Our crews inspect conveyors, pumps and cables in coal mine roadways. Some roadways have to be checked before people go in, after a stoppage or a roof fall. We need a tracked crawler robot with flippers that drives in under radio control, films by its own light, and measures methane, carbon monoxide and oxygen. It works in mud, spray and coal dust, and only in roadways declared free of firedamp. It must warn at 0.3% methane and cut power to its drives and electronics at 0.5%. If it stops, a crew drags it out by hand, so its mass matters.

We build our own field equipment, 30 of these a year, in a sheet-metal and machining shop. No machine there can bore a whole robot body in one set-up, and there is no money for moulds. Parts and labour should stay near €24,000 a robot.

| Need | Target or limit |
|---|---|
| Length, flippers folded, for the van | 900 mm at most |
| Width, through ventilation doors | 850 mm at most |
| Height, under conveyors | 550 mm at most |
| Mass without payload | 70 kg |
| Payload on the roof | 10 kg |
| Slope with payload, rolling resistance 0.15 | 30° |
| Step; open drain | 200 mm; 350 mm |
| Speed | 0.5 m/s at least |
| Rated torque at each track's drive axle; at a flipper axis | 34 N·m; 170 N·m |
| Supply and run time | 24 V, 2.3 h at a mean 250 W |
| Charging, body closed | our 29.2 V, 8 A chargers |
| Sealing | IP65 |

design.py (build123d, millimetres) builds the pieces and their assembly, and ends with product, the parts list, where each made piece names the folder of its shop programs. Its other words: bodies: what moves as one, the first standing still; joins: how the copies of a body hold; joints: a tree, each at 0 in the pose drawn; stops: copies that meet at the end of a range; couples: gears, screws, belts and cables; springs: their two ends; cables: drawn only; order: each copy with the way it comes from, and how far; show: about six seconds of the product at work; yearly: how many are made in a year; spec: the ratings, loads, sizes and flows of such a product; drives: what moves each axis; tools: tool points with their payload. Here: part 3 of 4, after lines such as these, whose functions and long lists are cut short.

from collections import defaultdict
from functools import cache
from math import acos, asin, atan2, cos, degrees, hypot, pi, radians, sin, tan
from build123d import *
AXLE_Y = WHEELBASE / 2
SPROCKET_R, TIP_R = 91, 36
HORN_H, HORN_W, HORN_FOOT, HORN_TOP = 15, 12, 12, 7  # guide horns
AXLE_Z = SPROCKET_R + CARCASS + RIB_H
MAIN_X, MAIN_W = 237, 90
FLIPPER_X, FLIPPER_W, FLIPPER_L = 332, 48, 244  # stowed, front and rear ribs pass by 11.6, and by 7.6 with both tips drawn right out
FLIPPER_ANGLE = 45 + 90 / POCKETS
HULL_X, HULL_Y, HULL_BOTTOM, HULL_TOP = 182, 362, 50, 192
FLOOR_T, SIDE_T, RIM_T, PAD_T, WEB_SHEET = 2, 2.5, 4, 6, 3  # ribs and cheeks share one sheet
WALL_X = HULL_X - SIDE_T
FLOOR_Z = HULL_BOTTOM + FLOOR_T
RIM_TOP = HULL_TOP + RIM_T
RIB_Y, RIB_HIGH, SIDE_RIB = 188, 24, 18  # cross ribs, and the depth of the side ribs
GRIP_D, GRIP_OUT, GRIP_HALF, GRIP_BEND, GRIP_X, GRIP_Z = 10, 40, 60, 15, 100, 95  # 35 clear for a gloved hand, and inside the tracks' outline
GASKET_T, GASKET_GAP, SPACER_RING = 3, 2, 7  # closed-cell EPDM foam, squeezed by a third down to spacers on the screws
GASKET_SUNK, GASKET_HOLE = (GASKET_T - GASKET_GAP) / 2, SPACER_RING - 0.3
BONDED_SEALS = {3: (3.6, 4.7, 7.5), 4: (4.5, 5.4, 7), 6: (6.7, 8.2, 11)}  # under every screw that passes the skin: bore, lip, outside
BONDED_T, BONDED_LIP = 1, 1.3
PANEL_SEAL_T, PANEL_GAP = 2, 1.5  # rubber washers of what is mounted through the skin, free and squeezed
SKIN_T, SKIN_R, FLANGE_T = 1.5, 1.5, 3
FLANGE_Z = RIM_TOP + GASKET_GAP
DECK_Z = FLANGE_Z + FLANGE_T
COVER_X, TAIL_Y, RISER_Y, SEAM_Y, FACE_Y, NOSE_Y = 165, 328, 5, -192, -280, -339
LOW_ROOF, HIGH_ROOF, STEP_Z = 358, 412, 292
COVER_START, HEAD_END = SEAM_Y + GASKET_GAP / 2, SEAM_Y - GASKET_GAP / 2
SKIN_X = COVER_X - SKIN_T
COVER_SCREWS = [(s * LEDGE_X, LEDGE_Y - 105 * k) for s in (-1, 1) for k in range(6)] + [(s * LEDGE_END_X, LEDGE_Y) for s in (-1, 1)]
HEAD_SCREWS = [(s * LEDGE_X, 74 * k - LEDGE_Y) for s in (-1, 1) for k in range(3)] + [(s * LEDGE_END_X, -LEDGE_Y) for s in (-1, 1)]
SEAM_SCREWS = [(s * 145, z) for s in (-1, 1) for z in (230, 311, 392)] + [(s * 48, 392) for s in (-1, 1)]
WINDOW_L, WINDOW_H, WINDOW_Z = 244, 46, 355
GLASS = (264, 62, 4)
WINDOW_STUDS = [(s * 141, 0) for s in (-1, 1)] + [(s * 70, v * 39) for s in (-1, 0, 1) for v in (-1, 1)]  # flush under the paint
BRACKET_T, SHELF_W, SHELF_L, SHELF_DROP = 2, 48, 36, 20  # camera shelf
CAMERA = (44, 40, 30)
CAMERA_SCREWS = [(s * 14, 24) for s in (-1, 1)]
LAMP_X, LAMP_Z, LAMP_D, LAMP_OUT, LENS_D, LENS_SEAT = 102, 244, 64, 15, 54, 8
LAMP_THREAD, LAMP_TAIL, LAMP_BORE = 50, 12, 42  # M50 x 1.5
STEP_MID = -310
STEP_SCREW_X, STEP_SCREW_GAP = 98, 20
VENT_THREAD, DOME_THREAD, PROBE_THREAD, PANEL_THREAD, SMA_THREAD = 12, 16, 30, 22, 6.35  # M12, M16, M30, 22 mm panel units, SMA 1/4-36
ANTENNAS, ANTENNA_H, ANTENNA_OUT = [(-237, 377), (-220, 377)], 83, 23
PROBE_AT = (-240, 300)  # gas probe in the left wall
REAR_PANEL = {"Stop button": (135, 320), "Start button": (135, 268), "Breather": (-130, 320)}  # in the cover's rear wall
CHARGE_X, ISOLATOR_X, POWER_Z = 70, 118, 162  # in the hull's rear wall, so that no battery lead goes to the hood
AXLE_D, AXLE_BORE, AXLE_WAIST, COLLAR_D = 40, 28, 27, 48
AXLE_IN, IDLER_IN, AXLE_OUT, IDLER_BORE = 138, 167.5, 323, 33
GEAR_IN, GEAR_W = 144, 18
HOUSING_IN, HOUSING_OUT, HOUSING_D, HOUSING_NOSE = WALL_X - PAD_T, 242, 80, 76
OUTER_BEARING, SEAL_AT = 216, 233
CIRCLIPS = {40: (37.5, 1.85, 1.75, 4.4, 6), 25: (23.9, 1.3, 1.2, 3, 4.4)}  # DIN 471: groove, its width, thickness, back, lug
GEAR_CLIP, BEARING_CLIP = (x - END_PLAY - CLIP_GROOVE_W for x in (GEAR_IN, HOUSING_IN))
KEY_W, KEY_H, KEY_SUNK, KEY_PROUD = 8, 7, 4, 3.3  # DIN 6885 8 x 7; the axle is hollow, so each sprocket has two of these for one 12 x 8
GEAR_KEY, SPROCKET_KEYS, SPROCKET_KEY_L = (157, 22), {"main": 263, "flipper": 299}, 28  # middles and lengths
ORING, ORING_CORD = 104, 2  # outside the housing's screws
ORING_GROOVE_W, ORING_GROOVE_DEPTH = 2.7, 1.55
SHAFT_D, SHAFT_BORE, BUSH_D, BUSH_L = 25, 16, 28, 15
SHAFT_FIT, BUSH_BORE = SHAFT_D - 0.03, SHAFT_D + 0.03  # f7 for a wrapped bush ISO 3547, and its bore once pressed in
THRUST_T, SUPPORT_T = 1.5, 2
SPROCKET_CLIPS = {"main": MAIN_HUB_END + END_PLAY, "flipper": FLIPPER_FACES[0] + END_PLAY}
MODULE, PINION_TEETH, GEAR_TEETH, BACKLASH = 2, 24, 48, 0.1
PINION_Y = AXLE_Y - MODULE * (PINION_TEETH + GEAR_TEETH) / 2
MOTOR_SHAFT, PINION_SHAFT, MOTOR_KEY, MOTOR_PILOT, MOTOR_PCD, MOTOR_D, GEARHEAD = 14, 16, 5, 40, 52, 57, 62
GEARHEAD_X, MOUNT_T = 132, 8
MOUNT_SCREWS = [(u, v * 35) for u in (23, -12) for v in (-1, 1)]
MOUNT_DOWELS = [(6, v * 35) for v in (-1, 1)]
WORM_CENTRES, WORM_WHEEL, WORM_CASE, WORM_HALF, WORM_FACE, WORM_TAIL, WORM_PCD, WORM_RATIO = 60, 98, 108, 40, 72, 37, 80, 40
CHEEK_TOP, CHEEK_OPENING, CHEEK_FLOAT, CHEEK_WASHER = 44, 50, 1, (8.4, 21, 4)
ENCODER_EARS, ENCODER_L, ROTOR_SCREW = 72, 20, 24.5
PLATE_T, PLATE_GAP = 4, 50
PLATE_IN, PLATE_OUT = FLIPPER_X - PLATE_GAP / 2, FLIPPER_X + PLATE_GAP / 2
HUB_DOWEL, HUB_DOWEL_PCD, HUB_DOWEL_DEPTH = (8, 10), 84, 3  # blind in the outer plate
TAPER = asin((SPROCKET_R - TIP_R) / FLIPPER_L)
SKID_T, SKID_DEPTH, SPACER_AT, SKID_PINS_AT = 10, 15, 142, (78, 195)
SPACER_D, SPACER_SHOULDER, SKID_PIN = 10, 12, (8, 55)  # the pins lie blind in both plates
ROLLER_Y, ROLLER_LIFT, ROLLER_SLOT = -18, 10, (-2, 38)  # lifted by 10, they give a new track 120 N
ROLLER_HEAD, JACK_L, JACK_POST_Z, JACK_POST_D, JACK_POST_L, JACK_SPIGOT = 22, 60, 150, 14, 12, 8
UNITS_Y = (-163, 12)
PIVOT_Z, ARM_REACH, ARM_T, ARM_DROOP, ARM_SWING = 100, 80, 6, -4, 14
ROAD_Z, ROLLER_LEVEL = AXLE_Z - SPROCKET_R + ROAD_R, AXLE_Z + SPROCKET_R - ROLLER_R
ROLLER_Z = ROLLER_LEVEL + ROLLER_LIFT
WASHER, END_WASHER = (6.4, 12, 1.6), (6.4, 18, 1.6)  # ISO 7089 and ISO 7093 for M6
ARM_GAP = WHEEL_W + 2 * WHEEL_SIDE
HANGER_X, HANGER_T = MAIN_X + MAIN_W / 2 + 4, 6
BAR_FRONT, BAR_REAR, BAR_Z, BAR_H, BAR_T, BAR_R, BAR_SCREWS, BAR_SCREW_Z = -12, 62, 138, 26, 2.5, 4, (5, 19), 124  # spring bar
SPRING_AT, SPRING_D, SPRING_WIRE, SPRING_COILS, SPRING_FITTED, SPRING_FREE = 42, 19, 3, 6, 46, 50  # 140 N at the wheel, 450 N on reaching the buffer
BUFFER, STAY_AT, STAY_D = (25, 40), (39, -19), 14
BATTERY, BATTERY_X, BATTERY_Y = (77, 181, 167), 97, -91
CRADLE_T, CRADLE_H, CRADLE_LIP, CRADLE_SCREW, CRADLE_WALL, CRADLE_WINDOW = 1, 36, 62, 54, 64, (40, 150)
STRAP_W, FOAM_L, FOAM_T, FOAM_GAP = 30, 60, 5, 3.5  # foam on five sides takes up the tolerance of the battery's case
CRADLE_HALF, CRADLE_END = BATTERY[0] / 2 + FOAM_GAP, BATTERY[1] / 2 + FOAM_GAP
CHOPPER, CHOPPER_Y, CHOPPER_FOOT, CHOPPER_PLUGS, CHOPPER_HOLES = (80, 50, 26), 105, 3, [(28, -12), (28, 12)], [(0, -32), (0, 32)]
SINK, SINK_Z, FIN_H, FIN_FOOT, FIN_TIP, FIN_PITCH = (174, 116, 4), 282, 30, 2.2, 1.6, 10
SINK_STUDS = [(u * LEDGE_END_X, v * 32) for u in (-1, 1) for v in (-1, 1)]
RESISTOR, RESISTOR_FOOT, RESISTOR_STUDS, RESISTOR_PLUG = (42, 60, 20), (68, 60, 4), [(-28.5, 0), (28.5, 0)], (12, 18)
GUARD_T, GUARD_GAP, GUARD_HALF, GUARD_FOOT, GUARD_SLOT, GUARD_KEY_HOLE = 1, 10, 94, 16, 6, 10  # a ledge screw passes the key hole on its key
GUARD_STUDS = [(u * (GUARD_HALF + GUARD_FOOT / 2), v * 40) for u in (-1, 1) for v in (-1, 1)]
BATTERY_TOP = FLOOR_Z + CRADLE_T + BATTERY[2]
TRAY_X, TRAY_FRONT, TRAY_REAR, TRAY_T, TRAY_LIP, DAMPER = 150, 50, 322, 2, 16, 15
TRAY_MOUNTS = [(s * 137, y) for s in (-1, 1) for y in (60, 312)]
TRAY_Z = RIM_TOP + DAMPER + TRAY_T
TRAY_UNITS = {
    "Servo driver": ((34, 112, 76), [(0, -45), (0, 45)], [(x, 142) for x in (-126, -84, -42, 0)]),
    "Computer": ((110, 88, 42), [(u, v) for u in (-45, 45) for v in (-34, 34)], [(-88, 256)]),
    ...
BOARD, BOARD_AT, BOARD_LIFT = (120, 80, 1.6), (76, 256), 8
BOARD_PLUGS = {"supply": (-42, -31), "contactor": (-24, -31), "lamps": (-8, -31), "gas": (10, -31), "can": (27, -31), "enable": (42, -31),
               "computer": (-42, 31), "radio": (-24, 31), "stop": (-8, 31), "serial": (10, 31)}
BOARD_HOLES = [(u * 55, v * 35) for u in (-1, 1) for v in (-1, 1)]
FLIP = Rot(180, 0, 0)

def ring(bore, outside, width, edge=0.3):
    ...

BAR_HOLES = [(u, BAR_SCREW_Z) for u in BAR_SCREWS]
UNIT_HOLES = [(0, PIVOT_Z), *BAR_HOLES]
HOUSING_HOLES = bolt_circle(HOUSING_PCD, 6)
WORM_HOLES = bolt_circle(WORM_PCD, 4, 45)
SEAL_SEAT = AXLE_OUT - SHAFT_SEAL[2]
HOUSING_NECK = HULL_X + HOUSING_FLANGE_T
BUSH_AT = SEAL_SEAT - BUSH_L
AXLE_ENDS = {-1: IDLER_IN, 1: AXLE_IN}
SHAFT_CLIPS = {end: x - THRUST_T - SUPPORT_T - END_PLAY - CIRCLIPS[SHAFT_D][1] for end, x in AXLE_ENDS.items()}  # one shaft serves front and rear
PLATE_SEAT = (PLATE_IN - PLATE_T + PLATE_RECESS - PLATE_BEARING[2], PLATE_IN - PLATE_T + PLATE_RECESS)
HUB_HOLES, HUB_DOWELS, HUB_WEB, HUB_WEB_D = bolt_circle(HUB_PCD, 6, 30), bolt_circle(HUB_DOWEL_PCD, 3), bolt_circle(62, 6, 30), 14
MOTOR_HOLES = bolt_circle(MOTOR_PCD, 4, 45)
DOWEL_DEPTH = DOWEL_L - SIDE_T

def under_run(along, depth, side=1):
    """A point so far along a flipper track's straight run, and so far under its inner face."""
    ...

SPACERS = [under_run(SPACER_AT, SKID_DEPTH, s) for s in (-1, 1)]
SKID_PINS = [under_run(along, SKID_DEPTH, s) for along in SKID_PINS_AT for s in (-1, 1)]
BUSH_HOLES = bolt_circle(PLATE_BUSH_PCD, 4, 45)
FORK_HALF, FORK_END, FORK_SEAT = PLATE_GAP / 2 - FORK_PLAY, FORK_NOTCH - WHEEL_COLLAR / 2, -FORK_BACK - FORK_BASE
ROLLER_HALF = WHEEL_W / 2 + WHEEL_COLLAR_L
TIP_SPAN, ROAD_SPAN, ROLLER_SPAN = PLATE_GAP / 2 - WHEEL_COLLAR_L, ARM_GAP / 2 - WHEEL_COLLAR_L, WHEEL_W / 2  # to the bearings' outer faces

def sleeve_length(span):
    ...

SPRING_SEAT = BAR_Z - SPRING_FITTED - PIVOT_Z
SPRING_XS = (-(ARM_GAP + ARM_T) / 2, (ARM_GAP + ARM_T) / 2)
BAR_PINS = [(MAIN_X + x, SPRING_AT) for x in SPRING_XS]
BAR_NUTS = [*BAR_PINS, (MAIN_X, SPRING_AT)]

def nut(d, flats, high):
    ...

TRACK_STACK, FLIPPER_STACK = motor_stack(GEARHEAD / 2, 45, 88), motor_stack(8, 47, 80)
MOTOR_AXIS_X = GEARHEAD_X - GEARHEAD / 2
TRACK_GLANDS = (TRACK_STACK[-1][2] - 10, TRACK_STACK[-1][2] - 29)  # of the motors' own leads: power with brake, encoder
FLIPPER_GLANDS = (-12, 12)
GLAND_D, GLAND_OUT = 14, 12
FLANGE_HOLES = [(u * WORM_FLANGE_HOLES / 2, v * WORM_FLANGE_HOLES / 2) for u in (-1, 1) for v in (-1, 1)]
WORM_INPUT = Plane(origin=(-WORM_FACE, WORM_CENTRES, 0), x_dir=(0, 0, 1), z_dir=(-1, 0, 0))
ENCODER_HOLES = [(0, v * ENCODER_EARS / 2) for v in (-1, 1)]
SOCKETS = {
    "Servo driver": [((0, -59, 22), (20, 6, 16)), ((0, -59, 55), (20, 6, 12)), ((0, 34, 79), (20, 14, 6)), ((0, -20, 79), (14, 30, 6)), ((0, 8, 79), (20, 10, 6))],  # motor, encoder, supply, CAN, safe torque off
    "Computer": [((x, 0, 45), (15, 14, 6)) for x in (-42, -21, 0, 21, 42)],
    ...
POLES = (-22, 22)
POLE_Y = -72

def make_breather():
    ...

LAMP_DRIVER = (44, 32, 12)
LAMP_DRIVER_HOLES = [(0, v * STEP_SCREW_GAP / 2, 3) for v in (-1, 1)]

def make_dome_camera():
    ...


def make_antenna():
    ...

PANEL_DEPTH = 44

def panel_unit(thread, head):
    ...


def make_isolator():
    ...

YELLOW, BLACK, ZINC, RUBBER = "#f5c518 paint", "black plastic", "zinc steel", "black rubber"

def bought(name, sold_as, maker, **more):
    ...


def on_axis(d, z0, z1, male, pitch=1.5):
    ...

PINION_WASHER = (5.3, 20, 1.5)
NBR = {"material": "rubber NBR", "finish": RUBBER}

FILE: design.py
for name, bore, outside, grams in [("Lamp seal", LAMP_THREAD, 62, 2.5), ("Probe seal", PROBE_THREAD, 38, 1), ("Panel seal", PANEL_THREAD, 30, 0.8), ("Dome seal", DOME_THREAD, 30, 1.2),
                                   ("Breather seal", VENT_THREAD, 17, 0.3), ("SMA seal", SMA_THREAD, 10, 0.1)]:
    bought(name, f"flat sealing washer NBR {bore} x {outside} x {PANEL_SEAL_T}", lambda sizes=(bore, outside): ring(*sizes, PANEL_SEAL_T, 0), grams=grams, **NBR)
for d, (bore, lip, outside) in BONDED_SEALS.items():
    sold_as = f"bonded seal {bore} x {outside} x {BONDED_T}"
    bought(f"Seal ring M{d}", sold_as, lambda sizes=(lip, outside): ring(*sizes, BONDED_T, 0), material="stainless steel", finish="stainless steel", grams=0.3 if d == 6 else 0.15)
    bought(f"Seal lip M{d}", sold_as, lambda sizes=(bore, lip): ring(*sizes, BONDED_LIP, 0), grams=0.03 if d == 6 else 0.01, **NBR)
WINDOW_STACK = GLASS[2] + 2 * GASKET_GAP
for name, length, grams in [("Gasket spacer", GASKET_GAP, 0.4), ("Window spacer", WINDOW_STACK, 1.5)]:
    bought(name, f"spacer 4.3 x {SPACER_RING} x {length}", lambda length=length: ring(4.3, SPACER_RING, length, 0), material="stainless steel", finish="stainless steel", grams=grams)
bought("Dome camera", "mini dome network camera 12 V 2 W, M16 stem", make_dome_camera, material="PC", finish=BLACK, grams=45, threads=on_axis(DOME_THREAD, 0, -12, True))
bought("Antenna", "right-angle stub antenna 2.4 GHz on an SMA bulkhead", make_antenna, material="TPE", finish=BLACK, grams=12, threads=on_axis(SMA_THREAD, 0, -9, True, 0.706))
bought("Gas probe", "gas sensor CH4, CO and O2, 12 V 1 W, sintered cap", lambda: panel_unit(PROBE_THREAD, [(38, 0, 5), (30, 5, 12)]), material="stainless steel", finish="stainless steel", grams=140, threads=on_axis(PROBE_THREAD, 0, -14, True))
bought("Breather", "membrane pressure vent M12 x 1.5, IP68, 4 l/min at 70 mbar", make_breather, material="PA6", finish=BLACK, grams=3, threads=on_axis(VENT_THREAD, 0, -10, True))
PANEL = {"material": "PA6", "threads": on_axis(PANEL_THREAD, 0, -14, True)}
bought("Stop button", "emergency stop switch 22 mm, 24 V 6 A, IP65", lambda: panel_unit(PANEL_THREAD, [(30, 0, 8), (20, 8, 16), (40, 16, 28)]), finish="red plastic", grams=50, **PANEL)
bought("Start button", "momentary push switch 22 mm, 24 V 1 A, IP67", lambda: panel_unit(PANEL_THREAD, [(30, 0, 8), (22, 8, 11)]), finish="green plastic", grams=30, **PANEL)
bought("Isolator", "battery isolator switch 22 mm, 100 A, IP67", make_isolator, finish=BLACK, grams=95, **PANEL)
bought("Charge socket", "capped charging socket 22 mm, 10 A, with fuse and blocking diode, IP67", lambda: panel_unit(PANEL_THREAD, [(30, 0, 4), (26, 4, 16)]), finish=BLACK, grams=35, **PANEL)
for name, d, pitch, flats, high, grams in [("Lamp nut", LAMP_THREAD, 1.5, 57, 5, 34), ("Probe nut", PROBE_THREAD, 1.5, 36, 5, 17), ("Panel nut", PANEL_THREAD, 1.5, 27, 4, 8),
                                           ("Dome nut", DOME_THREAD, 1.5, 20, 4, 5), ("Breather nut", VENT_THREAD, 1.5, 15, 4, 3), ("SMA nut", SMA_THREAD, 0.706, 8, 2, 0.4)]:
    bought(name, "SMA nut 1/4-36" if d == SMA_THREAD else f"brass locknut M{d} x {pitch}", lambda sizes=(d, flats, high): nut(*sizes), material="brass", finish="nickel", grams=grams, threads=on_axis(d, 0, high, False, pitch))

PLACES, BODIES = defaultdict(list), defaultdict(list, hull=[])
JOINS, JOINTS, COUPLES, STOPS, SPRINGS, DRIVES = [], [], [], [], [], []
UP, DOWN, AHEAD, BEHIND = (0, 0, 1), (0, 0, -1), (0, -1, 0), (0, 1, 0)
SIDES, ENDS = {1: "left", -1: "right"}, {-1: "front", 1: "rear"}


def copy(piece, place, body="hull", join=None):
    PLACES[piece].append(place)
    name = f"{piece}-{len(PLACES[piece])}"
    BODIES[body].append(name)
    if join:
        JOINS.extend([name, other, join[0]] for other in join[1:])
    return name


def copies(piece, frame, points, z, body="hull", flip=False, join=None):
    return [copy(piece, frame * Pos(x, y, z) * (FLIP if flip else Pos()), body, join) for x, y in points]


def sealed_screws(piece, d, places, **way):
    """Screws through the skin: each head clamps on the steel ring of a bonded seal, and squeezes its lip."""
    seals = [put([copy(f"Seal ring M{d}", place), copy(f"Seal lip M{d}", place * Pos(0, 0, (BONDED_T - BONDED_LIP) / 2))], **way) for place in places]
    return seals + [put([copy(piece, place * Pos(0, 0, BONDED_T)) for place in places], **way)]


def washered(piece, washer, place, way, body="hull"):
    return [put(copy(washer, place, body), way), put(copy(piece, place * Pos(0, 0, WASHER[2]), body), way)]


def put(what, way=None, travel=40, **more):
    step = {"put": what if isinstance(what, list) else [what], **more}
    return {**step, "from": list(way), "travel": travel} if way else step


def group(name, steps, way=None, travel=40, **more):
    return [{"group": name, "steps": steps}, put("@" + name, way, travel, **more)]


def across(side, y, z, angle=0):
    """A frame in the middle plane whose z points out on that side, and whose x stands at that angle above +y."""
    return Plane(origin=(0, y, z), x_dir=(0, cos(radians(angle)), sin(radians(angle))), z_dir=(side, 0, 0)).location


def upright(side, x, t, y=0, z=0):
    """The place of a plate drawn in y and z, whose inner face lies x from the middle plane."""
    return across(1, y, z) * Pos(0, 0, x if side > 0 else -x - t)


def facing(origin, way, x_dir=(1, 0, 0)):
    return Plane(origin=origin, x_dir=x_dir, z_dir=way).location


def hinge(name, on, at, axis=(1, 0, 0), **more):
    JOINTS.append({"name": name, "type": "hinge", "on": on, "moves": name, "at": list(at), "axis": list(axis), **more})
    return name


def flipper_frame(side, end):
    return across(side, end * AXLE_Y, AXLE_Z, 90 - end * (90 - FLIPPER_ANGLE))


HULL_SIDES, SPRING_BARS, CRADLES = {}, {}, {}


def spring_bar(side, y):
    bar = SPRING_BARS[side, y] = copy("Spring bar" if side > 0 else "Right spring bar", Pos(0, y, 0), join=("weld", HULL_SIDES[side]))
    above = copies("Clinch nut M6", Pos(0, y, 0), [(side * x, u) for x, u in BAR_NUTS], BAR_Z + BAR_T, join=("press", bar))
    behind = [copy("Clinch nut M6", across(side, y + u, z) * Pos(0, 0, HANGER_X - BAR_T) * FLIP, join=("press", bar)) for u, z in BAR_HOLES]
    return group(f"{bar} with nuts", [put(bar), put(above, UP), put(behind, (-side, 0, 0))], (side, 0, 0))


def weld_hull():
    """MIG welded tight in a jig and powder coated as one. The bearing pads are stitched on over a plug through the side's hole; the cradles are spot welded.
    The pivot bosses are welded round their spigots from inside. Their bores and the rim's threads are cut after welding."""
    floor = copy("Hull floor", Pos())
    steps, sides = [put(floor), put(copies("Floor stud", Pos(0, CHOPPER_Y, 0), CHOPPER_HOLES, HULL_BOTTOM, join=("press", floor)), DOWN)], HULL_SIDES
    for s in SIDES:
        out, inward = (s, 0, 0), (-s, 0, 0)
        sides[s] = copy("Hull side", upright(s, WALL_X, SIDE_T), join=("weld", floor))
        on_side = {"join": ("weld", sides[s])}
        pads = [copy("Bearing pad", upright(s, HOUSING_IN, PAD_T, e * AXLE_Y, AXLE_Z), **on_side) for e in ENDS]
        pads += [copy("Side rib", facing((s * WALL_X, y + BAR_REAR - BAR_T / 2, FLOOR_Z), (0, s, 0), inward), join=("weld", sides[s], floor)) for y in UNITS_Y]
        bosses = [copy("Pivot boss", across(s, y, PIVOT_Z) * Pos(0, 0, MAIN_X), **on_side) for y in UNITS_Y]
        steps += group(f"{SIDES[s]} side", [put(sides[s]), put(bosses, out), put(pads, inward), *[step for y in UNITS_Y for step in spring_bar(s, y)]], out)
    for e in ENDS:
        rib = copy("Cross rib", facing((0, e * RIB_Y + (e + 1) / 2 * WEB_SHEET, FLOOR_Z), AHEAD), join=("weld", floor, *sides.values()))
        cheek = copy("Worm cheek", worm_frame(e) * Pos(0, 0, WORM_HALF), join=("weld", floor, rib))
        grips = [copy("Grip", facing((s * GRIP_X, e * HULL_Y, GRIP_Z), (0, e, 0)), join=("weld", floor)) for s in SIDES]
        steps += [put(rib, UP, 150), put(cheek, UP, 150), put(grips, (0, e, 0))]
    for s in SIDES:
        frame = Pos(s * BATTERY_X, BATTERY_Y, FLOOR_Z)
        cradle = CRADLES[s] = copy("Battery cradle", frame, join=("weld", floor))
        nuts = copies("Clinch nut M5", frame, [(-CRADLE_SCREW, 0), (CRADLE_SCREW, 0)], CRADLE_H - CRADLE_T, flip=True, join=("press", cradle))
        steps += group(f"{SIDES[s]} cradle", [put(cradle), put(nuts, DOWN)], UP, 150)
    return steps + [put(copy("Hull rim", Pos(0, 0, HULL_TOP), join=("weld", floor, *sides.values())), UP)]


def brake_chopper():
    frame = Pos(0, CHOPPER_Y, FLOOR_Z)
    return [put(copy("Brake chopper", frame), UP, 160), put(copies("Floor nut", frame, CHOPPER_HOLES, CHOPPER_FOOT), UP, 160)]


def worm_frame(end):
    return Rot(0, 0, 90 - 90 * end) * across(1, AXLE_Y, AXLE_Z)


def flipper_drive(end):
    frame, name, inward = worm_frame(end), ENDS[end], (0, -end, 0)
    pair = hinge(f"{name} flippers", "hull", (0, end * AXLE_Y, AXLE_Z), (end, 0, 0), range=[-180, 180])  # it has no stop, and may turn on
    spindle = hinge(f"{name} worm", "hull", (0, end * AXLE_Y, AXLE_Z + WORM_CENTRES), (0, 1, 0))
    entry, back, turning = frame * WORM_INPUT.location, frame * Pos(0, 0, -WORM_HALF) * Rot(0, 180, 0), flipper_frame(1, end)
    box, wheel_, worm = copy("Worm case", frame), copy("Worm wheel", turning, pair), copy("Worm", entry, spindle)
    motor, shaft = copy("Flipper gearmotor", entry), copy("Flipper motor shaft", entry, spindle)
    encoder, rotor = copy("Shaft encoder", back), copy("Encoder rotor", back * Rot(0, 0, 90), pair)
    COUPLES.append({"follows": spindle, "drive": pair, "ratio": WORM_RATIO, "between": [worm, wheel_], "unit": True})
    # 0.64 N m x 15 x 40, at 92% and 52%, gives 184 N m; the clutch slips at 200
    DRIVES.append({"joint": pair, "by": [motor, shaft], "rated": 170, "peak": 200, "speed": 30, "brake": True})
    steps = [put([box, wheel_, worm]), put([motor, shaft], inward, 50), put(copies("Cap screw M5", entry, FLANGE_HOLES, FLIPPER_STACK[0][1]), inward),
             put([encoder, rotor], (-end, 0, 0)), put(copies("Cap screw M4", back, ENCODER_HOLES, 3), (-end, 0, 0))]
    return group(f"{name} flipper drive", steps, path=[[-6 * end, 0, 0], [0, -20 * end, 0], [0, 0, 160]]) + [
        put(copies("Cheek washer", frame, WORM_HOLES, WORM_HALF + WEB_SHEET), (end, 0, 0), 20),
        put(copies("Cap screw M8", frame, WORM_HOLES, WORM_HALF + WEB_SHEET + CHEEK_WASHER[2]), (end, 0, 0), 25)]  # tightened once both half shafts are in


def axle_body(side, end):
    return f"{SIDES[side]} track" if end > 0 else f"{SIDES[side]} idler"


AXLES = {}

def axle_unit(side, end):
    out, inward = (side, 0, 0), (-side, 0, 0)
    fixed, turning = across(side, end * AXLE_Y, AXLE_Z), flipper_frame(side, end)
    body = hinge(axle_body(side, end), "hull", (side * MAIN_X, end * AXLE_Y, AXLE_Z))
    case_, axle = copy("Bearing housing", fixed), copy("Hollow axle" if end > 0 else "Idler axle", turning, body)
    AXLES[side, end] = axle
    at = lambda z: turning * Pos(0, 0, z)
    bearing = lambda z: [copy("Axle bearing outer", at(z), join=("press", case_)), copy("Axle bearing inner", at(z), body, ("press", axle))]
    bushed = [put(axle), put(copy("Shaft bush", at(BUSH_AT), body, ("press", axle)), out)]
    steps = [put(case_), put(bearing(OUTER_BEARING), out), *group(f"{body} axle", bushed, out, 120),
             put(copy("Axle seal", at(SEAL_AT), join=("press", case_)), out, 100), put(bearing(HOUSING_IN), inward, 60),
             put(copy("Circlip", clip_place(turning, BEARING_CLIP), body, ("snap", axle)), inward),
             put(copy("O-ring", at(HULL_X + ORING_GROOVE_DEPTH - ORING_CORD / 2)), inward, 60)]
    fixing = sealed_screws("Housing screw", 6, [fixed * Pos(u, v, HOUSING_NECK) for u, v in HOUSING_HOLES], way=out)
    return [*group(f"{body} unit", steps, out, 60), *fixing, put(copy("Mud shield", turning, body, ("press", axle)), out, 100)]


def clip_place(frame, groove_, shaft=AXLE_D):
    _, width, thick, *_ = CIRCLIPS[shaft]
    return frame * Pos(0, 0, groove_ + (width - thick) / 2) * Rot(0, 0, 180)


def paired_keys(side, end, seat):
    frame, fitted = flipper_frame(side, end), (axle_body(side, end), ("press", AXLES[side, end]))
    return [put(copy("Long key", key_place(half, AXLE_D, SPROCKET_KEYS[seat]), *fitted), along(half), 15) for half in (frame, frame * Rot(0, 0, 180))]


def key_place(frame, d, middle):
    return frame * Pos(d / 2 - KEY_SUNK, 0, middle)


def along(frame):
    return tuple(round(v, 6) for v in Plane(frame).x_dir)


def track_drive(side):
    out, inward, body, turning = (side, 0, 0), (-side, 0, 0), axle_body(side, 1), flipper_frame(side, 1)
    frame = across(side, PINION_Y, AXLE_Z, 180)
    meshed = across(side, PINION_Y, AXLE_Z, (180 - FLIPPER_ANGLE) * GEAR_TEETH / PINION_TEETH + 180 / PINION_TEETH)
    spindle = hinge(f"{SIDES[side]} pinion", "hull", (side * GEAR_IN, PINION_Y, AXLE_Z))
    from_above = lambda x: [[-side * x, 0, 0], [0, -20, 0], [0, 0, 160]]
    gear_key, gear = copy("Short key", key_place(turning, AXLE_D, GEAR_KEY[0]), body, ("press", AXLES[side, 1])), copy("Gear", turning, body)
    clip = copy("Circlip", clip_place(turning, GEAR_CLIP), body, ("snap", AXLES[side, 1]))
    bracket, motor, shaft, pinion = copy("Motor bracket", frame), copy("Track gearmotor", frame), copy("Track motor shaft", meshed, spindle), copy("Pinion", meshed, spindle)
    COUPLES.append({"follows": spindle, "drive": body, "ratio": -GEAR_TEETH / PINION_TEETH, "between": [pinion, gear]})
    # 0.8 N m x 25 x 2, at 88% and 98%; twice that for seconds
    DRIVES.append({"joint": body, "by": [motor, shaft], "rated": 34, "peak": 68, "speed": 360, "brake": True})
    dowels = copies("Dowel", frame, MOUNT_DOWELS, WALL_X - DOWEL_DEPTH, join=("press", bracket))
    JOINS.extend([dowel, HULL_SIDES[side], "glue"] for dowel in dowels)  # a soft sealant, which lets go again
    steps = [put(bracket), put(dowels, out), put([motor, shaft], inward, 50),
             put(copies("Motor screw", frame, MOTOR_HOLES, GEARHEAD_X + MOUNT_T), out, 60), put(pinion, out),
             put(copy("Pinion washer", meshed * Pos(0, 0, GEAR_IN + GEAR_W), spindle), out), put(copy("Pinion screw", meshed * Pos(0, 0, GEAR_IN + GEAR_W + PINION_WASHER[2]), spindle), out)]
    return [put(gear_key, path=[[12 * v for v in along(turning)], *from_above(44)]), put(gear, path=from_above(44)), put(clip, path=from_above(25)),
            *group(f"{SIDES[side]} track drive", steps, path=[[-side * 24, 0, 0], [0, 0, 160]]),
            *sealed_screws("Bracket screw", 6, [frame * Pos(u, v, HULL_X) for u, v in MOUNT_SCREWS], way=out)]  # a spanner reaches them behind the sprocket


def half_shaft(side, end):
    """Washers and circlip are slipped on while the shaft is half in, and the seal is pressed over its outer end last."""
    out, pair, turning = (side, 0, 0), f"{ENDS[end]} flippers", flipper_frame(side, end)
    at = lambda z: turning * Pos(0, 0, z)
    shaft, inner = copy("Half shaft", turning, pair), AXLE_ENDS[end]
    plug_ = copy("Shaft plug", at(PLATE_OUT), pair)
    rings = [copy("Thrust washer", at(inner - THRUST_T), pair), copy("Support washer", at(inner - THRUST_T - SUPPORT_T), pair),
             copy("Shaft circlip", clip_place(turning, SHAFT_CLIPS[end], SHAFT_D), pair, ("snap", shaft))]
    half_in = {"path": [[-side * 42, 0, 0], [0, 0, 130]], "aside": {name: [side * (inner - 38), 0, 0] for name in (shaft, plug_)}}
    steps = [*group(f"{SIDES[side]} {ENDS[end]} half shaft", [put(shaft), put(plug_, out)], out, 330), *[put(ring_, **half_in) for ring_ in rings],
             put(copy("Shaft seal", at(SEAL_SEAT), axle_body(side, end), ("press", AXLES[side, end])), out, 50)]
    if side == -end:
        steps.append(put(copy("Set screw M4", Pos(side * (WORM_HALF + ROTOR_SCREW), end * AXLE_Y, AXLE_Z + SHAFT_FIT / 2 + 6), pair), UP, 100))
    return steps


def both_ways(frame, z):
    """Two places, z from the middle of a frame and facing away from it: the inner, then the outer."""
    return [frame * FLIP * Pos(0, 0, z), frame * Pos(0, 0, z)]


def wheel_set(piece, sleeve, axle, frame, span, body, carrier, out):
    """A flat punch presses each bearing into the wheel by both its rings, the second down to the sleeve. Axle and collars slide in by hand."""
    wheel_, inward = copy(piece, frame, body), (-out[0], 0, 0)
    first, second = ([copy("Wheel bearing outer", place, body, ("press", wheel_)), copy("Wheel bearing inner", place, carrier)] for place in both_ways(frame, sleeve_length(span) / 2))
    steps = [put(wheel_), put(first, inward), put(copy(sleeve, frame * Pos(0, 0, -sleeve_length(span) / 2), carrier), out, 60), put(second, out)]
    inner, outer = (copy("Wheel collar", place, carrier) for place in both_ways(frame, span))
    return wheel_, steps + [*group(f"{body} axle", [put(axle), put(outer, inward, 90)], out, 90), put(inner, inward)]


def unit_name(side, y):
    return f"{SIDES[side]} {('front', 'rear')[UNITS_Y.index(y)]}"


ROAD_WHEELS = {}


def swing_arm(side, y):
    """The arm is lifted into its spring bar with both springs, and pinned from outside."""
    out, inward, name = (side, 0, 0), (-side, 0, 0), unit_name(side, y)
    middle = lambda u, z: across(side, y + u, z) * Pos(0, 0, MAIN_X)
    arm = hinge(f"{name} arm", "hull", (side * MAIN_X, y, PIVOT_Z), range=[ARM_DROOP, ARM_SWING])
    road = hinge(f"{name} road wheel", arm, (side * MAIN_X, y + ARM_REACH, ROAD_Z))
    pivot, hub, knee = middle(0, PIVOT_Z), middle(ARM_REACH, ROAD_Z), middle(STAY_AT[0], PIVOT_Z + STAY_AT[1])
    ROAD_WHEELS[side, y], swing = wheel_set("Road wheel", "Road sleeve", copy("Road axle", hub, arm), hub, ROAD_SPAN, road, arm, out)
    stay, face = copy("Arm stay", knee, arm), ARM_GAP / 2 + ARM_T
    for k, (x, way) in enumerate(zip(SPRING_XS, (inward, out))):
        plate = copy("Swing arm", upright(side, MAIN_X + x - ARM_T / 2, ARM_T, y, PIVOT_Z), arm)
        bush = copy("Arm bush", both_ways(pivot, face)[k] * FLIP, arm, ("press", plate))
        swing += group(f"{name} arm plate {k + 1}", [put(plate), put(bush, way)], way)
        if k == 0:
            swing.append(put(stay, out))
        swing.append(put([copy("Hanger screw", both_ways(frame, face)[k], arm) for frame in (hub, knee)], way))
    for x in SPRING_XS:
        seat = (side * (MAIN_X + x), y + SPRING_AT, PIVOT_Z + SPRING_SEAT)
        spring = copy("Spring", Pos(seat))
        SPRINGS.append({"copy": spring, "from": ["hull", [*seat[:2], BAR_Z]], "to": [arm, list(seat)]})
        swing.append(put(spring, UP))
    pins = copies("Spring pin screw", Pos(0, y, 0), [(side * x, u) for x, u in BAR_PINS], BAR_Z, flip=True)
    buffer = copy("Buffer", Pos(side * MAIN_X, y + SPRING_AT, BAR_Z))
    STOPS.extend([{"joint": arm, "at": ARM_DROOP, "between": [plate, SPRING_BARS[side, y]]}, {"joint": arm, "at": ARM_SWING, "between": [stay, buffer]}])
    return [put([*pins, buffer], DOWN), *group(f"{name} swing arm", swing, path=[[0, 0, -45], [side * 120, 0, 0]]), put(copy("Arm pivot", pivot), out, 110)]


def hanger(side, y):
    """To tension a main track, with the flippers raised: slacken each roller screw, turn the jack screw behind the hanger from below, and tighten again."""
    out, inward, name, frame = (side, 0, 0), (-side, 0, 0), unit_name(side, y), across(side, y + ROLLER_Y, ROLLER_Z)
    at = lambda x: frame * Pos(0, 0, x)
    roller = hinge(f"{name} roller", "hull", at(MAIN_X).position)
    carrier_roller, carrier = wheel_set("Carrier roller", "Roller sleeve", copy("Roller axle", at(MAIN_X)), at(MAIN_X), ROLLER_SPAN, roller, "hull", out)
    carrier += washered("End screw", "End washer", at(MAIN_X - ROLLER_HALF) * FLIP, inward)
    track_drives(side, roller, carrier_roller)
    plate = copy("Hanger", upright(side, HANGER_X, HANGER_T, y))
    jack = [put(plate), put(copy("Jack post", across(side, y + ROLLER_Y, JACK_POST_Z) * Pos(0, 0, HANGER_X), join=("press", plate)), inward)]
    jack_screw = copy("Jack screw", Pos(side * (HANGER_X - JACK_POST_L / 2), y + ROLLER_Y, ROLLER_Z - ROLLER_HEAD / 2 - JACK_L) * FLIP)
    return [*group(f"{name} hanger", jack, out), put([copy("Hanger screw", across(side, y + u, z) * Pos(0, 0, HANGER_X + HANGER_T)) for u, z in UNIT_HOLES], out),
            *group(f"{name} carrier", carrier, path=[[0, 0, -2], [0, 20, 0], [0, 0, -6], [0, 100, 0], [0, 0, -PAST_HORNS], [side * 120, 0, 0]]),
            *washered("Roller screw", "Slot washer", at(HANGER_X + HANGER_T), out), put(jack_screw, path=[[0, 0, -35], [0, -25, 0], [side * 60, 0, 0]])]


MAIN_DRIVES, PAST_HORNS = {}, HORN_H + 2


def track_drives(side, joint, idler):
    sprocket_, belt = MAIN_DRIVES[side]
    COUPLES.append({"follows": joint, "drive": axle_body(side, 1), "between": [idler, sprocket_], "belt": belt})


def main_track(side):
    """The track is laid round both sprockets on the bench. The three slide on together before the rollers are in, and 30 N draw the lower run under the road wheels."""
    out = (side, 0, 0)
    keys = [step for end in ENDS for step in paired_keys(side, end, "main")]
    front, rear = (copy("Main sprocket", flipper_frame(side, end), axle_body(side, end)) for end in ENDS)
    belt = copy("Main track", across(1, -AXLE_Y, AXLE_Z) * Pos(0, 0, side * MAIN_X))
    MAIN_DRIVES[side] = rear, belt
    track_drives(side, axle_body(side, -1), front)
    for y in UNITS_Y:
        track_drives(side, f"{unit_name(side, y)} road wheel", ROAD_WHEELS[side, y])
    clips = [copy("Circlip", clip_place(flipper_frame(side, end), SPROCKET_CLIPS["main"]), axle_body(side, end), ("snap", AXLES[side, end])) for end in ENDS]
    return keys + group(f"{SIDES[side]} main track", [put([front, rear]), put(belt, in_place="wound")], out, 170) + [put(clips, out, 90)]


def flipper(side, end):
    """Built on its inner plate, with the track slack. It slides onto the axle's keys, and a circlip holds its sprocket; the outer plate follows on the shaft's splines.
    A spanner through the window turns the draw screw, and the tip axle's screws are tightened last."""
    out, inward, name = (side, 0, 0), (-side, 0, 0), f"{SIDES[side]} {ENDS[end]}"
    frame, pair, body = flipper_frame(side, end), f"{ENDS[end]} flippers", axle_body(side, end)
    at = lambda z: frame * Pos(0, 0, z)
    rootward = -Vector(along(frame))
    tip = frame * Pos(FLIPPER_L, 0, FLIPPER_X)
    spin, tip_screws = hinge(f"{name} tip", pair, tip.position), both_ways(tip, PLATE_GAP / 2 + PLATE_T)
    skids = lambda z: put([copy("Skid", frame * facing((*under_run(0, 0, s), z), (0, 0, s), (cos(TAPER), -s * sin(TAPER), 0)), pair) for s in (-1, 1)], out, 60)

    bush, root, belt = copy("Plate bush", at(PLATE_IN - PLATE_T), pair), copy("Flipper sprocket", frame, body), copy("Flipper track", at(FLIPPER_X), pair)
    bearing = [copy("Plate bearing outer", at(PLATE_SEAT[0]), pair, ("press", bush)), copy("Plate bearing inner", at(PLATE_SEAT[0]), body, ("press", root))]
    tip_wheel, wheel_steps = wheel_set("Tip wheel", "Tip sleeve", copy("Tip axle", tip, pair), tip, TIP_SPAN, spin, pair, out)
    wheel_steps += [put(copy("Draw bar", tip, pair), rootward), put(copy("Tip fork", tip * Rot(90, 0, 0), pair), rootward, 50),
                    put(copy("Draw screw", tip * Pos(FORK_SEAT, 0, 0) * Rot(0, -90, 0), pair), rootward)]
    COUPLES.append({"follows": spin, "drive": body, "between": [tip_wheel, root], "belt": belt})  # it also turns when the flipper swings
    running = [put(root), put(belt, out, 60), *group(f"{name} tip wheel", wheel_steps, path=[list(TIP_R * rootward), [side * 60, 0, 0]])]
    steps = [put(bush), put(bearing, out), put(copy("Inner plate", at(PLATE_IN - PLATE_T), pair), out), put(copies("Bush screw", frame, BUSH_HOLES, PLATE_IN, pair), out),
             put(copies("Skid pin", frame, SKID_PINS, FLIPPER_X - SKID_PIN[1] / 2, pair), out), skids(PLATE_IN + SKID_T / 2),
             put(copies("Skid spacer", frame, SPACERS, FLIPPER_X, pair), out), put(copies("Plate screw", frame, SPACERS, PLATE_IN - PLATE_T, pair, True), inward),
             *group(f"{name} flipper track", running, out, 80), *washered("Plate screw", "Slot washer", tip_screws[0], inward, pair), skids(PLATE_OUT - SKID_T / 2)]
    hub = copy("Flipper hub", frame, pair)
    dowels = copies("Hub dowel", frame, HUB_DOWELS, PLATE_OUT + HUB_DOWEL_DEPTH - 0.2 - HUB_DOWEL[1], pair, join=("press", hub))
    outer = [put(hub), put(dowels, out), put(copy("Outer plate", at(PLATE_OUT), pair), out), put(copies("Plate screw", frame, HUB_HOLES, PLATE_OUT + PLATE_T, pair), out)]
    return [*paired_keys(side, end, "flipper"), *group(f"{name} flipper", steps, out, 90),
            put(copy("Circlip", clip_place(frame, SPROCKET_CLIPS["flipper"]), body, ("snap", AXLES[side, end])), out, 50), put(copy("Thrust washer", at(AXLE_OUT), pair), out, 50),
            *group(f"{name} outer plate", outer, out, 50), put([copy("Centre screw", at(PLATE_OUT + PLATE_T), pair), *copies("Plate screw", frame, SPACERS, PLATE_OUT + PLATE_T, pair)], out),
            *washered("Plate screw", "Slot washer", tip_screws[1], out, pair)]


def battery(side):
    frame = Pos(side * BATTERY_X, BATTERY_Y, 0)
    cell, strap = copy("Battery", frame * Pos(0, 0, FLOOR_Z + CRADLE_T)), copy("Battery strap", frame * Pos(0, 0, FLOOR_Z + CRADLE_H))
    pad = lambda on, *place: copy("Battery pad", frame * facing(*place), join=("glue", on))
    low, high = FLOOR_Z + CRADLE_H - STRAP_W / 2 - 3, BATTERY_TOP - FOAM_L / 2 - FOAM_T
    lining = [pad(CRADLES[side], *place) for s in (-1, 1) for place in (((s * CRADLE_HALF, 0, low), (-s, 0, 0), BEHIND), ((0, s * CRADLE_END, low), (0, -s, 0)))]
    padded = [pad(strap, (0, 0, BATTERY_TOP + FOAM_GAP), DOWN), *[pad(strap, (s * CRADLE_HALF, 0, high), (-s, 0, 0), UP) for s in (-1, 1)]]
    return [put(lining, UP, 160), put(cell, UP, 160), *group(f"{SIDES[side]} strap", [put(strap), put(padded, DOWN, 150)], UP, 150),
            put(copies("Button screw M5", frame, [(-CRADLE_SCREW, 0), (CRADLE_SCREW, 0)], FLOOR_Z + CRADLE_H + CRADLE_T), UP, 150)]


def electronics():
    tray = copy("Electronics tray", Pos(0, 0, TRAY_Z - TRAY_T))
    board = Pos(*BOARD_AT, 0)
    steps = [put(tray), put(copies("Standoff", board, BOARD_HOLES, TRAY_Z - TRAY_T, join=("press", tray)), DOWN),
             put(copy("Control board", board * Pos(0, 0, TRAY_Z + BOARD_LIFT)), UP), put(copies("Button screw M3", board, BOARD_HOLES, TRAY_Z + BOARD_LIFT + BOARD[2]), UP)]
    for name, (_, holes, spots) in TRAY_UNITS.items():
        steps += [put(copies(name, Pos(), spots, TRAY_Z), UP), put(copies("Button screw M4", Pos(), [(x + u, y + v) for x, y in spots for u, v in holes], TRAY_Z - TRAY_T, flip=True), DOWN)]
    return [put(copies("Rubber mount", Pos(), TRAY_MOUNTS, RIM_TOP), UP), *group("tray", steps, UP), put(copies("Button screw M4", Pos(), TRAY_MOUNTS, TRAY_Z), UP, 100)]


def through_panel(piece, kind, place, sheet=SKIN_T, onward=()):
    """A unit that goes in from outside on its rubber washer, and its nut behind the sheet."""
    way = Plane(place).z_dir
    return [put(copy(f"{kind} seal", place * Pos(0, 0, (PANEL_GAP - PANEL_SEAL_T) / 2)), way), put(copy(piece, place * Pos(0, 0, PANEL_GAP)), way, 60),
            put(copy(f"{kind} nut", place * Pos(0, 0, -sheet) * FLIP), path=[list(-46 * way), *onward])]


def power_panel():
    return [step for piece, x in (("Charge socket", CHARGE_X), ("Isolator", ISOLATOR_X))
            for step in through_panel(piece, "Panel", facing((x, HULL_Y, POWER_Z), BEHIND), FLOOR_T, [[0, -30, 0], [0, 0, 80]])]


def hood():
    """Head and cover are each TIG welded and ground flush, and their seam frames drilled. Screwed together on their spacers, they get their
    ledge holes from the jig that drills the hull's rim, and are then powder coated."""
    flange = copy("Head flange", Pos(0, 0, FLANGE_Z))
    front = copy("Head front", Pos(), join=("weld", flange))
    window = facing((0, FACE_Y, WINDOW_Z), BEHIND, (-1, 0, 0))
    studs = copies("Window stud", window, WINDOW_STUDS, 0, join=("press", front))
    sides = [copy(f"Head {SIDES[s]} side", upright(s, SKIN_X, SKIN_T), join=("weld", flange, front)) for s in SIDES]
    arch_at = facing((0, HEAD_END, 0), AHEAD)
    frame = copy("Seam frame", arch_at, join=("weld", front, *sides))
    nuts = copies("Clinch nut M4", arch_at, SEAM_SCREWS, FLANGE_T, join=("press", frame))
    head = [put(front), put(studs, AHEAD), put(flange, DOWN), put(sides[0], (1, 0, 0)), put(sides[1], (-1, 0, 0)), put(frame, BEHIND), put(nuts, AHEAD, 20)]
    glass_at = SKIN_T + GASKET_GAP
    bracket_at = SKIN_T + WINDOW_STACK
    head.append(put(copies("Window spacer", window, WINDOW_STUDS, SKIN_T), BEHIND, 20))
    from_below = [[0, 20, 0], [0, 0, -200]]
    past_camera = [[0, 50, 0], [0, 0, -220]]
    for piece, z in (("Window gasket", SKIN_T - GASKET_SUNK), ("Window surround", glass_at), ("Window glass", glass_at), ("Window gasket", bracket_at - GASKET_GAP - GASKET_SUNK)):
        head.append(put(copy(piece, window * Pos(0, 0, z)), path=from_below))
    shelf = window * Pos(0, 0, bracket_at)
    camera = [put(copy("Camera bracket", shelf)), put(copy("Camera", Pos(0, FACE_Y + bracket_at + CAMERA_SCREWS[0][1], WINDOW_Z - SHELF_DROP)), BEHIND),
              put([copy("Button screw M3", shelf * facing((x, -SHELF_DROP - BRACKET_T, z), (0, -1, 0))) for x, z in CAMERA_SCREWS], DOWN, 8)]
    head += [*group("camera", camera, path=from_below), put(copies("Window nut", shelf, WINDOW_STUDS, BRACKET_T), path=past_camera)]
    for s in SIDES:
        step = Pos(s * STEP_SCREW_X, STEP_MID, 0)
        head += [put(copy("Lamp driver", step * Pos(0, 0, STEP_Z - SKIN_T) * FLIP), DOWN, 100), *sealed_screws("Step screw", 3, [step * Pos(x, y, STEP_Z) for x, y, _ in LAMP_DRIVER_HOLES], way=UP)]
        place = facing((s * LAMP_X, NOSE_Y, LAMP_Z), AHEAD)
        bezel = copy("Lamp bezel", place * Pos(0, 0, PANEL_GAP))
        lamp = [put(bezel), put(copy("LED module", place * Pos(0, 0, PANEL_GAP), join=("glue", bezel)), AHEAD), put(copy("Lamp seal", place * Pos(0, 0, (PANEL_GAP - PANEL_SEAL_T) / 2)), BEHIND)]
        head += [*group(f"{SIDES[s]} lamp", lamp, AHEAD), put(copy("Lamp nut", place * Pos(0, 0, -SKIN_T) * FLIP), BEHIND, 30)]
    head += through_panel("Dome camera", "Dome", Pos(0, STEP_MID, STEP_Z))
    head += through_panel("Gas probe", "Probe", facing((COVER_X, *PROBE_AT), (1, 0, 0), UP))
    for y, z in ANTENNAS:
        head += through_panel("Antenna", "SMA", facing((-COVER_X, y, z), (-1, 0, 0), UP))

    flange = copy("Cover flange", Pos(0, 0, FLANGE_Z))
    roof = copy("Cover roof", Pos(), join=("weld", flange))
    sides = [copy("Cover side", upright(s, SKIN_X, SKIN_T), join=("weld", flange, roof)) for s in SIDES]
    seam = facing((0, COVER_START, 0), AHEAD)
    outside, inside = facing((0, TAIL_Y, SINK_Z), BEHIND), facing((0, TAIL_Y - SKIN_T, SINK_Z), AHEAD)
    cooled = [("Heat sink", outside, SINK_STUDS, Vector(BEHIND)), ("Brake resistor", inside, RESISTOR_STUDS, Vector(AHEAD))]
    cover = [put(roof), *[put(copies("Sink stud", face, holes, -SKIN_T, join=("press", roof)), -way) for _, face, holes, way in cooled],
             put(copies("Sink stud", outside, GUARD_STUDS, -SKIN_T, join=("press", roof)), AHEAD), put(flange, DOWN),
             put(sides[0], (1, 0, 0)), put(sides[1], (-1, 0, 0)), put(copy("Seam frame", seam * Pos(0, 0, -FLANGE_T), join=("weld", roof, *sides)), AHEAD)]
    for piece, face, holes, way in cooled:
        cover += [put(copy(piece, face), way), put(copies("Sink nut", face, holes, SINK[2]), way)]
    for piece, (x, z) in REAR_PANEL.items():
        cover += through_panel(piece, "Breather" if piece == "Breather" else "Panel", facing((x, TAIL_Y, z), BEHIND))
    cover += [put(copy("Seam gasket", seam * Pos(0, 0, -GASKET_SUNK)), AHEAD), put(copies("Gasket spacer", seam, SEAM_SCREWS, 0), AHEAD),
              *group("head", head, AHEAD), put(copies("Seam screw", seam, SEAM_SCREWS, -FLANGE_T, flip=True), path=[[0, 40, 0], [0, 0, -210]])]
    ledge_screws = COVER_SCREWS + HEAD_SCREWS
    return [put(copy("Hull gasket", Pos(0, 0, RIM_TOP - GASKET_SUNK)), UP, 120), put(copies("Gasket spacer", Pos(), ledge_screws, RIM_TOP), UP), *group("hood", cover, UP, 120),
            *sealed_screws("Ledge screw", 4, [Pos(x, y, DECK_Z) for x, y in ledge_screws], way=UP, travel=20),
            put(copy("Fin guard", facing((0, TAIL_Y, SINK_Z), BEHIND, (-1, 0, 0))), BEHIND), put(copies("Sink nut", outside, GUARD_STUDS, GUARD_T), BEHIND)]


CORNERS = [(side, end) for side in SIDES for end in ENDS]
UNITS = [(side, y) for side in SIDES for y in UNITS_Y]
STAGES = [weld_hull(), brake_chopper(), *[flipper_drive(end) for end in ENDS], *[axle_unit(*corner) for corner in CORNERS],
          *[track_drive(side) for side in SIDES], *[half_shaft(*corner) for corner in CORNERS], power_panel(), *[swing_arm(*unit) for unit in UNITS],
          *[main_track(side) for side in SIDES], *[hanger(*unit) for unit in UNITS], *[flipper(*corner) for corner in CORNERS],
          *[battery(side) for side in SIDES], electronics(), hood()]


def cable(d, finish, *corners):
    """A cable along straight runs, with bends of a little over three diameters between them."""
    points = [Vector(c) for c in corners]
    ways = [(b - a).normalized() for a, b in zip(points, points[1:])]
    stations = [(points[0], ways[0])]
    for corner, a, b in zip(points[1:], ways, ways[1:]):
        run = 3.2 * d * tan(radians(a.get_angle(b)) / 2)
        stations += [(corner - a * run, a), (corner + b * run, b)]
    stations.append((points[-1], ways[-1]))
    return {"d": d, "finish": finish, "through": [["hull", [round(v, 1) for v in p], [round(v, 3) for v in way]] for p, way in stations]}


def bridge(d, finish, start, end, z, *via):
    """Up from one upright socket, across at height z, and down into another."""
    return cable(d, finish, start, (*start[:2], z), *via, (*end[:2], z), end)


def socket(unit, number, dx=0, dy=0, which=0):
    """The top of a socket of a unit on the tray."""
    (x, y, z), size = SOCKETS[unit][number]
    u, v = TRAY_UNITS[unit][2][which]
    return (u + x + dx, v + y + dy, TRAY_Z + z + size[2] / 2)


def plug(name):
    return (BOARD_AT[0] + BOARD_PLUGS[name][0], BOARD_AT[1] + BOARD_PLUGS[name][1], TRAY_Z + BOARD_LIFT + BOARD[2] + 7)


def driver_front(which, number):
    """The last two corners of a cable into a driver's motor (0) or encoder (1) socket."""
    (_, y, z), size = SOCKETS["Servo driver"][number]
    x, v = TRAY_UNITS["Servo driver"][2][which]
    return [(x, 48 + 6 * number, TRAY_Z + z), (x, v + y - size[1] / 2, TRAY_Z + z)]


def pole(side, which):
    return (side * BATTERY_X + POLES[which], BATTERY_Y + POLE_Y, BATTERY_TOP + 6)


def chopper_plug(number):
    x, y = CHOPPER_PLUGS[number]
    return (x, CHOPPER_Y + y, FLOOR_Z + CHOPPER[2] + 6)


def track_gland(side, number):
    return (side * (MOTOR_AXIS_X - MOTOR_D / 2 - GLAND_OUT), PINION_Y - TRACK_GLANDS[number], AXLE_Z)


def flipper_gland(end, number):
    return (FLIPPER_GLANDS[number], end * (AXLE_Y - WORM_FACE - FLIPPER_STACK[-1][2] - GLAND_OUT), AXLE_Z + WORM_CENTRES)


def leaving(point, way, run):
    return [point, tuple(p + run * w for p, w in zip(point, way))]


def panel_back(x, y=HULL_Y, z=POWER_Z):
    """The last two corners of a cable into a unit in a rear wall."""
    return leaving((x, y + PANEL_GAP - PANEL_DEPTH, z), AHEAD, 24)[::-1]


# Supply rails
#   25.6 V, 100 A  two batteries in series (150 A for 10 s) > 80 A main fuse > isolator > contactor > terminal block, by 10 mm2 in silicone;
#                  its 30 A fuses > four servo drivers (15 A, 30 A peak each) and the brake chopper. Rated load is 43 A, a hard climb 69 A, all peaks together 122 A
#   25.6 V, 3 A    contactor's input > branch fuse > control board's fuse and main switch > converters, computer, lamps, contactor coil, shaft encoders, the drivers' logic
#   29.2 V, 8 A    charge socket > branch fuse > the main fuse's output, so that it charges with the isolator open
#   12 V, 1 A      converter on the control board > radio and gas probe; the cameras draw theirs from the computer's Ethernet ports
#   3.3 V, 1 A     converter on the control board > its controller, and its CAN and RS-232 transceivers
# Loads, and what reaches them
#   right track, rear flipper, front flipper and left track motors: drivers 1 to 4, by their own orange leads (phases 2.5 mm2 in silicone, and the brake)
#   their encoders: the same drivers, by their green leads; shaft encoders: violet CAN cables, by way of drivers 2 and 3
#   commands: radio > computer > RS-232 > control board > CAN > drivers
#   stop button: in series with the board's switch, it feeds the contactor coil and the drivers' safe torque off inputs;
#     a lost link or the watchdog opens that switch
#   start button: closes the board's main switch, which the controller then holds
#   methane: at 0.3% the robot warns and backs out. At 0.5% the controller lets the main switch go, so that contactor, precharge, drivers,
#     computer, cameras, radio, lamps, probe and the controller itself are dead until the start button is pressed; 2.2 kilohm drain the bus
#   brakes: the drivers' safe brake outputs, which go dead with safe torque off whatever the motors feed back
#   precharge: stop button > the board's precharge switch, 150 ohm and a diode > 1 A precharge fuse beside the contactor > its output;
#     the controller reads the bus, and gives up after 2 s if it hasn't risen
#   brake chopper: switches what the motors feed back downhill (140 W) into the brake resistor when the batteries are full or cut off;
#     the resistor's thermal switch goes by the same leads to an input of driver 4, which stops the robot
#   lamps: a switched output of the board > lamp drivers > LED modules; gas probe: the board's analogue input; there is no fan
# The body is sealed but not flameproof: the robot is for roadways that are free of firedamp.
POWER_LEAD = 6.5
RED, ORANGE, GREEN, VIOLET, GREY, BLUE = (f"{colour} rubber" for colour in ("red", "orange", "green", "violet", "grey", "blue"))
LAMP_DRIVER_BACK = (STEP_MID + LAMP_DRIVER[1] / 2, STEP_Z - SKIN_T - LAMP_DRIVER[2] / 2)
CAMERA_BACK = FACE_Y + SKIN_T + WINDOW_STACK + CAMERA_SCREWS[0][1] + CAMERA[2] / 2
RESISTOR_LEAD = (RESISTOR_PLUG[0], TAIL_Y - SKIN_T - RESISTOR[2] - 5, SINK_Z + RESISTOR_PLUG[1])
(BUTTON_X, STOP_Z), (_, START_Z) = REAR_PANEL["Stop button"], REAR_PANEL["Start button"]
# Only signal, lamp and brake resistor leads go to the hood; they have the slack to lift it by 150 and unplug them. A lead of several cores is one cable, and its ties are left out
CABLES = [  # all inside the body
    bridge(POWER_LEAD, RED, pole(-1, 1), pole(1, 0), 249),
    bridge(POWER_LEAD, RED, pole(1, 1), socket("Main fuse", 1), 264),
    cable(POWER_LEAD, RED, *leaving(socket("Main fuse", 0), UP, 44), (88, 22, 285), (88, 22, 176), *panel_back(ISOLATOR_X - 4)),
    cable(POWER_LEAD, RED, *leaving(socket("Contactor", 0), UP, 46), (112, 22, 319), (112, 22, 176), *panel_back(ISOLATOR_X + 4)),
    bridge(POWER_LEAD, RED, socket("Contactor", 1), socket("Terminal block", 1, 0, -30), 298),
    bridge(POWER_LEAD, RUBBER, pole(-1, 0), socket("Terminal block", 0, 0, -32), 300, (37, -60, 300)),
    cable(6, RUBBER, *leaving(socket("Terminal block", 1, 3, -10), UP, 30), (77, 36, 279), (77, 36, 175), *leaving(chopper_plug(0), UP, 34)[::-1]),
    cable(6, RUBBER, *leaving(RESISTOR_LEAD, AHEAD, 290), (60, -20, 255), (60, 22, 205), (26, 60, 140), *leaving(chopper_plug(1), UP, 44)[::-1]),
    *[bridge(6, RUBBER, socket("Terminal block", 0, 6, 30 - 11 * k), socket("Servo driver", 2, which=3 - k), 316 + 9 * k) for k in range(4)],
    cable(7, ORANGE, *leaving(track_gland(-1, 0), (1, 0, 0), 25), (-36, 12, 160), (-126, 10, 185), (-126, 12, 235), driver_front(0, 0)[1]),
    cable(7, ORANGE, *leaving(flipper_gland(1, 0), AHEAD, 26), (-12, 15, 210), (-84, 16, 235), driver_front(1, 0)[1]),
    cable(7, ORANGE, *leaving(flipper_gland(-1, 0), BEHIND, 26), (-12, -15, 240), (-42, 10, 250), *driver_front(2, 0)),
    cable(7, ORANGE, *leaving(track_gland(1, 0), (-1, 0, 0), 25), (35, 30, 200), *driver_front(3, 0)),
    cable(4.5, GREEN, *leaving(track_gland(-1, 1), (1, 0, 0), 16), (-45, 42, 185), (-110, 40, 205), *driver_front(0, 1)),
    cable(4.5, GREEN, *leaving(flipper_gland(1, 1), AHEAD, 18), (12, 23, 268), (-84, 23, 268), driver_front(1, 1)[1]),
    cable(4.5, GREEN, *leaving(flipper_gland(-1, 1), BEHIND, 18), (12, -23, 280), (-42, 10, 280), *driver_front(2, 1)),
    cable(4.5, GREEN, *leaving(track_gland(1, 1), (-1, 0, 0), 16), (45, 42, 262), *driver_front(3, 1)),
    cable(4, VIOLET, *leaving((-WORM_HALF - ENCODER_L / 2, AXLE_Y - 38, AXLE_Z), AHEAD, 18), (-50, 244, 198), (-62, 36, 198), (-62, 36, 312), *leaving(socket("Servo driver", 3, 0, -10, 1), UP, 17)[::-1]),
    cable(4, VIOLET, *leaving((WORM_HALF + ENCODER_L / 2, 38 - AXLE_Y, AXLE_Z), BEHIND, 18), (44, -244, 186), (44, -30, 186), (24, -10, 312), *leaving(socket("Servo driver", 3, 0, -10, 2), UP, 17)[::-1]),

    *[bridge(4, VIOLET, socket("Servo driver", 3, 0, 0, k), socket("Servo driver", 3, 0, 10, k + 1), 312) for k in range(3)],
    bridge(4, VIOLET, socket("Servo driver", 3, which=3), plug("can"), 311, (76, 108, 311), (140, 140, 311), (140, 200, 311)),
    bridge(4, RED, socket("Contactor", 0, -3, -3), socket("Branch fuse", 1), 288),
    bridge(4, RED, socket("Branch fuse", 0), plug("supply"), 262, (22, 125, 262), (22, 200, 262)),
    bridge(3, RUBBER, socket("Terminal block", 0, -3, 34), (plug("supply")[0] - 4, *plug("supply")[1:]), 268),
    cable(3, GREY, *leaving((108, 195, TRAY_Z + 40), BEHIND, 14), *leaving(plug("contactor"), UP, 23)[::-1]),
    bridge(4, RED, socket("Contactor", 1, 3, -3), socket("Precharge fuse", 1), 288),
    bridge(2.5, RED, socket("Precharge fuse", 0), (plug("contactor")[0] + 6, *plug("contactor")[1:]), 260, (73, 133, 260)),
    *[bridge(3, GREY, socket("Servo driver", 4, 5, 0, k), socket("Servo driver", 4, -5, 0, k + 1), 307) for k in range(3)],
    cable(3, GREY, *leaving(socket("Servo driver", 4, 5, 0, 3), UP, 12), (26, 156, 307), (26, 203, 285), (100, 205, 285), *leaving(plug("enable"), UP, 55)[::-1]),
    cable(4, GREY, *leaving(plug("stop"), UP, 92), (68, 60, 322), (100, 20, 335), (BUTTON_X, 60, 335), (BUTTON_X, 200, 335), *panel_back(BUTTON_X, TAIL_Y, STOP_Z)),
    cable(3, GREY, *panel_back(BUTTON_X, TAIL_Y, STOP_Z - 6)[::-1], *panel_back(BUTTON_X, TAIL_Y, START_Z)),
    bridge(5, RED, socket("Main fuse", 0, 3, -3), socket("Branch fuse", 1, which=1), 260),
    cable(5, RED, *leaving(socket("Branch fuse", 0, which=1), UP, 33), (98, 36, 272), (98, 36, 196), *panel_back(CHARGE_X + 4)),
    cable(5, RUBBER, *leaving(socket("Terminal block", 0, 4, -20), UP, 26), (60, 36, 275), (60, 36, 190), *panel_back(CHARGE_X - 4)),
    bridge(4, GREY, plug("computer"), socket("Computer", 4, 0, 4), 284),
    bridge(4, GREY, plug("serial"), socket("Computer", 3), 307, (-45, 275, 307)),
    bridge(3, GREY, plug("radio"), socket("Radio", 3), 292),
    bridge(4, BLUE, socket("Radio", 2), socket("Computer", 2), 314),
    cable(4, BLUE, *leaving(socket("Computer", 0), UP, 88), (-130, 30, 349), (0, -120, 352), (0, CAMERA_BACK, 352)),
    cable(4, BLUE, *leaving(socket("Computer", 1), UP, 91), (-109, 30, 349), (-20, -140, 280), (0, -230, 255), *leaving((0, STEP_MID, STEP_Z + PANEL_GAP - 12), DOWN, 25)[::-1]),
    *[cable(3, RUBBER, *leaving(socket("Radio", k), UP, 56 - 8 * k), (-146, 205, 335 - 8 * k), (-146, -20, 335 - 8 * k), (-115 - 8 * k, -150, 350), (-115 - 8 * k, y, z), (9 - PANEL_GAP - COVER_X, y, z))
      for k, (y, z) in enumerate(ANTENNAS)],
    cable(4, GREY, *leaving(plug("gas"), UP, 74), (78, 200, 304), (72, 20, 304), (72, PROBE_AT[0], PROBE_AT[1]), (COVER_X + PANEL_GAP - PANEL_DEPTH, *PROBE_AT)),
    cable(3, GREY, *leaving(plug("lamps"), UP, 40), (70, 0, 270), (140, -70, 290), (STEP_SCREW_X + 10, -200, LAMP_DRIVER_BACK[1]), (STEP_SCREW_X + 10, *LAMP_DRIVER_BACK)),
    cable(3, GREY, *leaving((STEP_SCREW_X - 12, *LAMP_DRIVER_BACK), BEHIND, 30), *leaving((12 - STEP_SCREW_X, *LAMP_DRIVER_BACK), BEHIND, 30)[::-1]),
    *[cable(3, GREY, *leaving((s * LAMP_X, *LAMP_DRIVER_BACK), BEHIND, 14), (s * LAMP_X, LAMP_DRIVER_BACK[0] + 14, LAMP_Z), (s * LAMP_X, NOSE_Y + 20 - PANEL_GAP, LAMP_Z)) for s in SIDES],
]
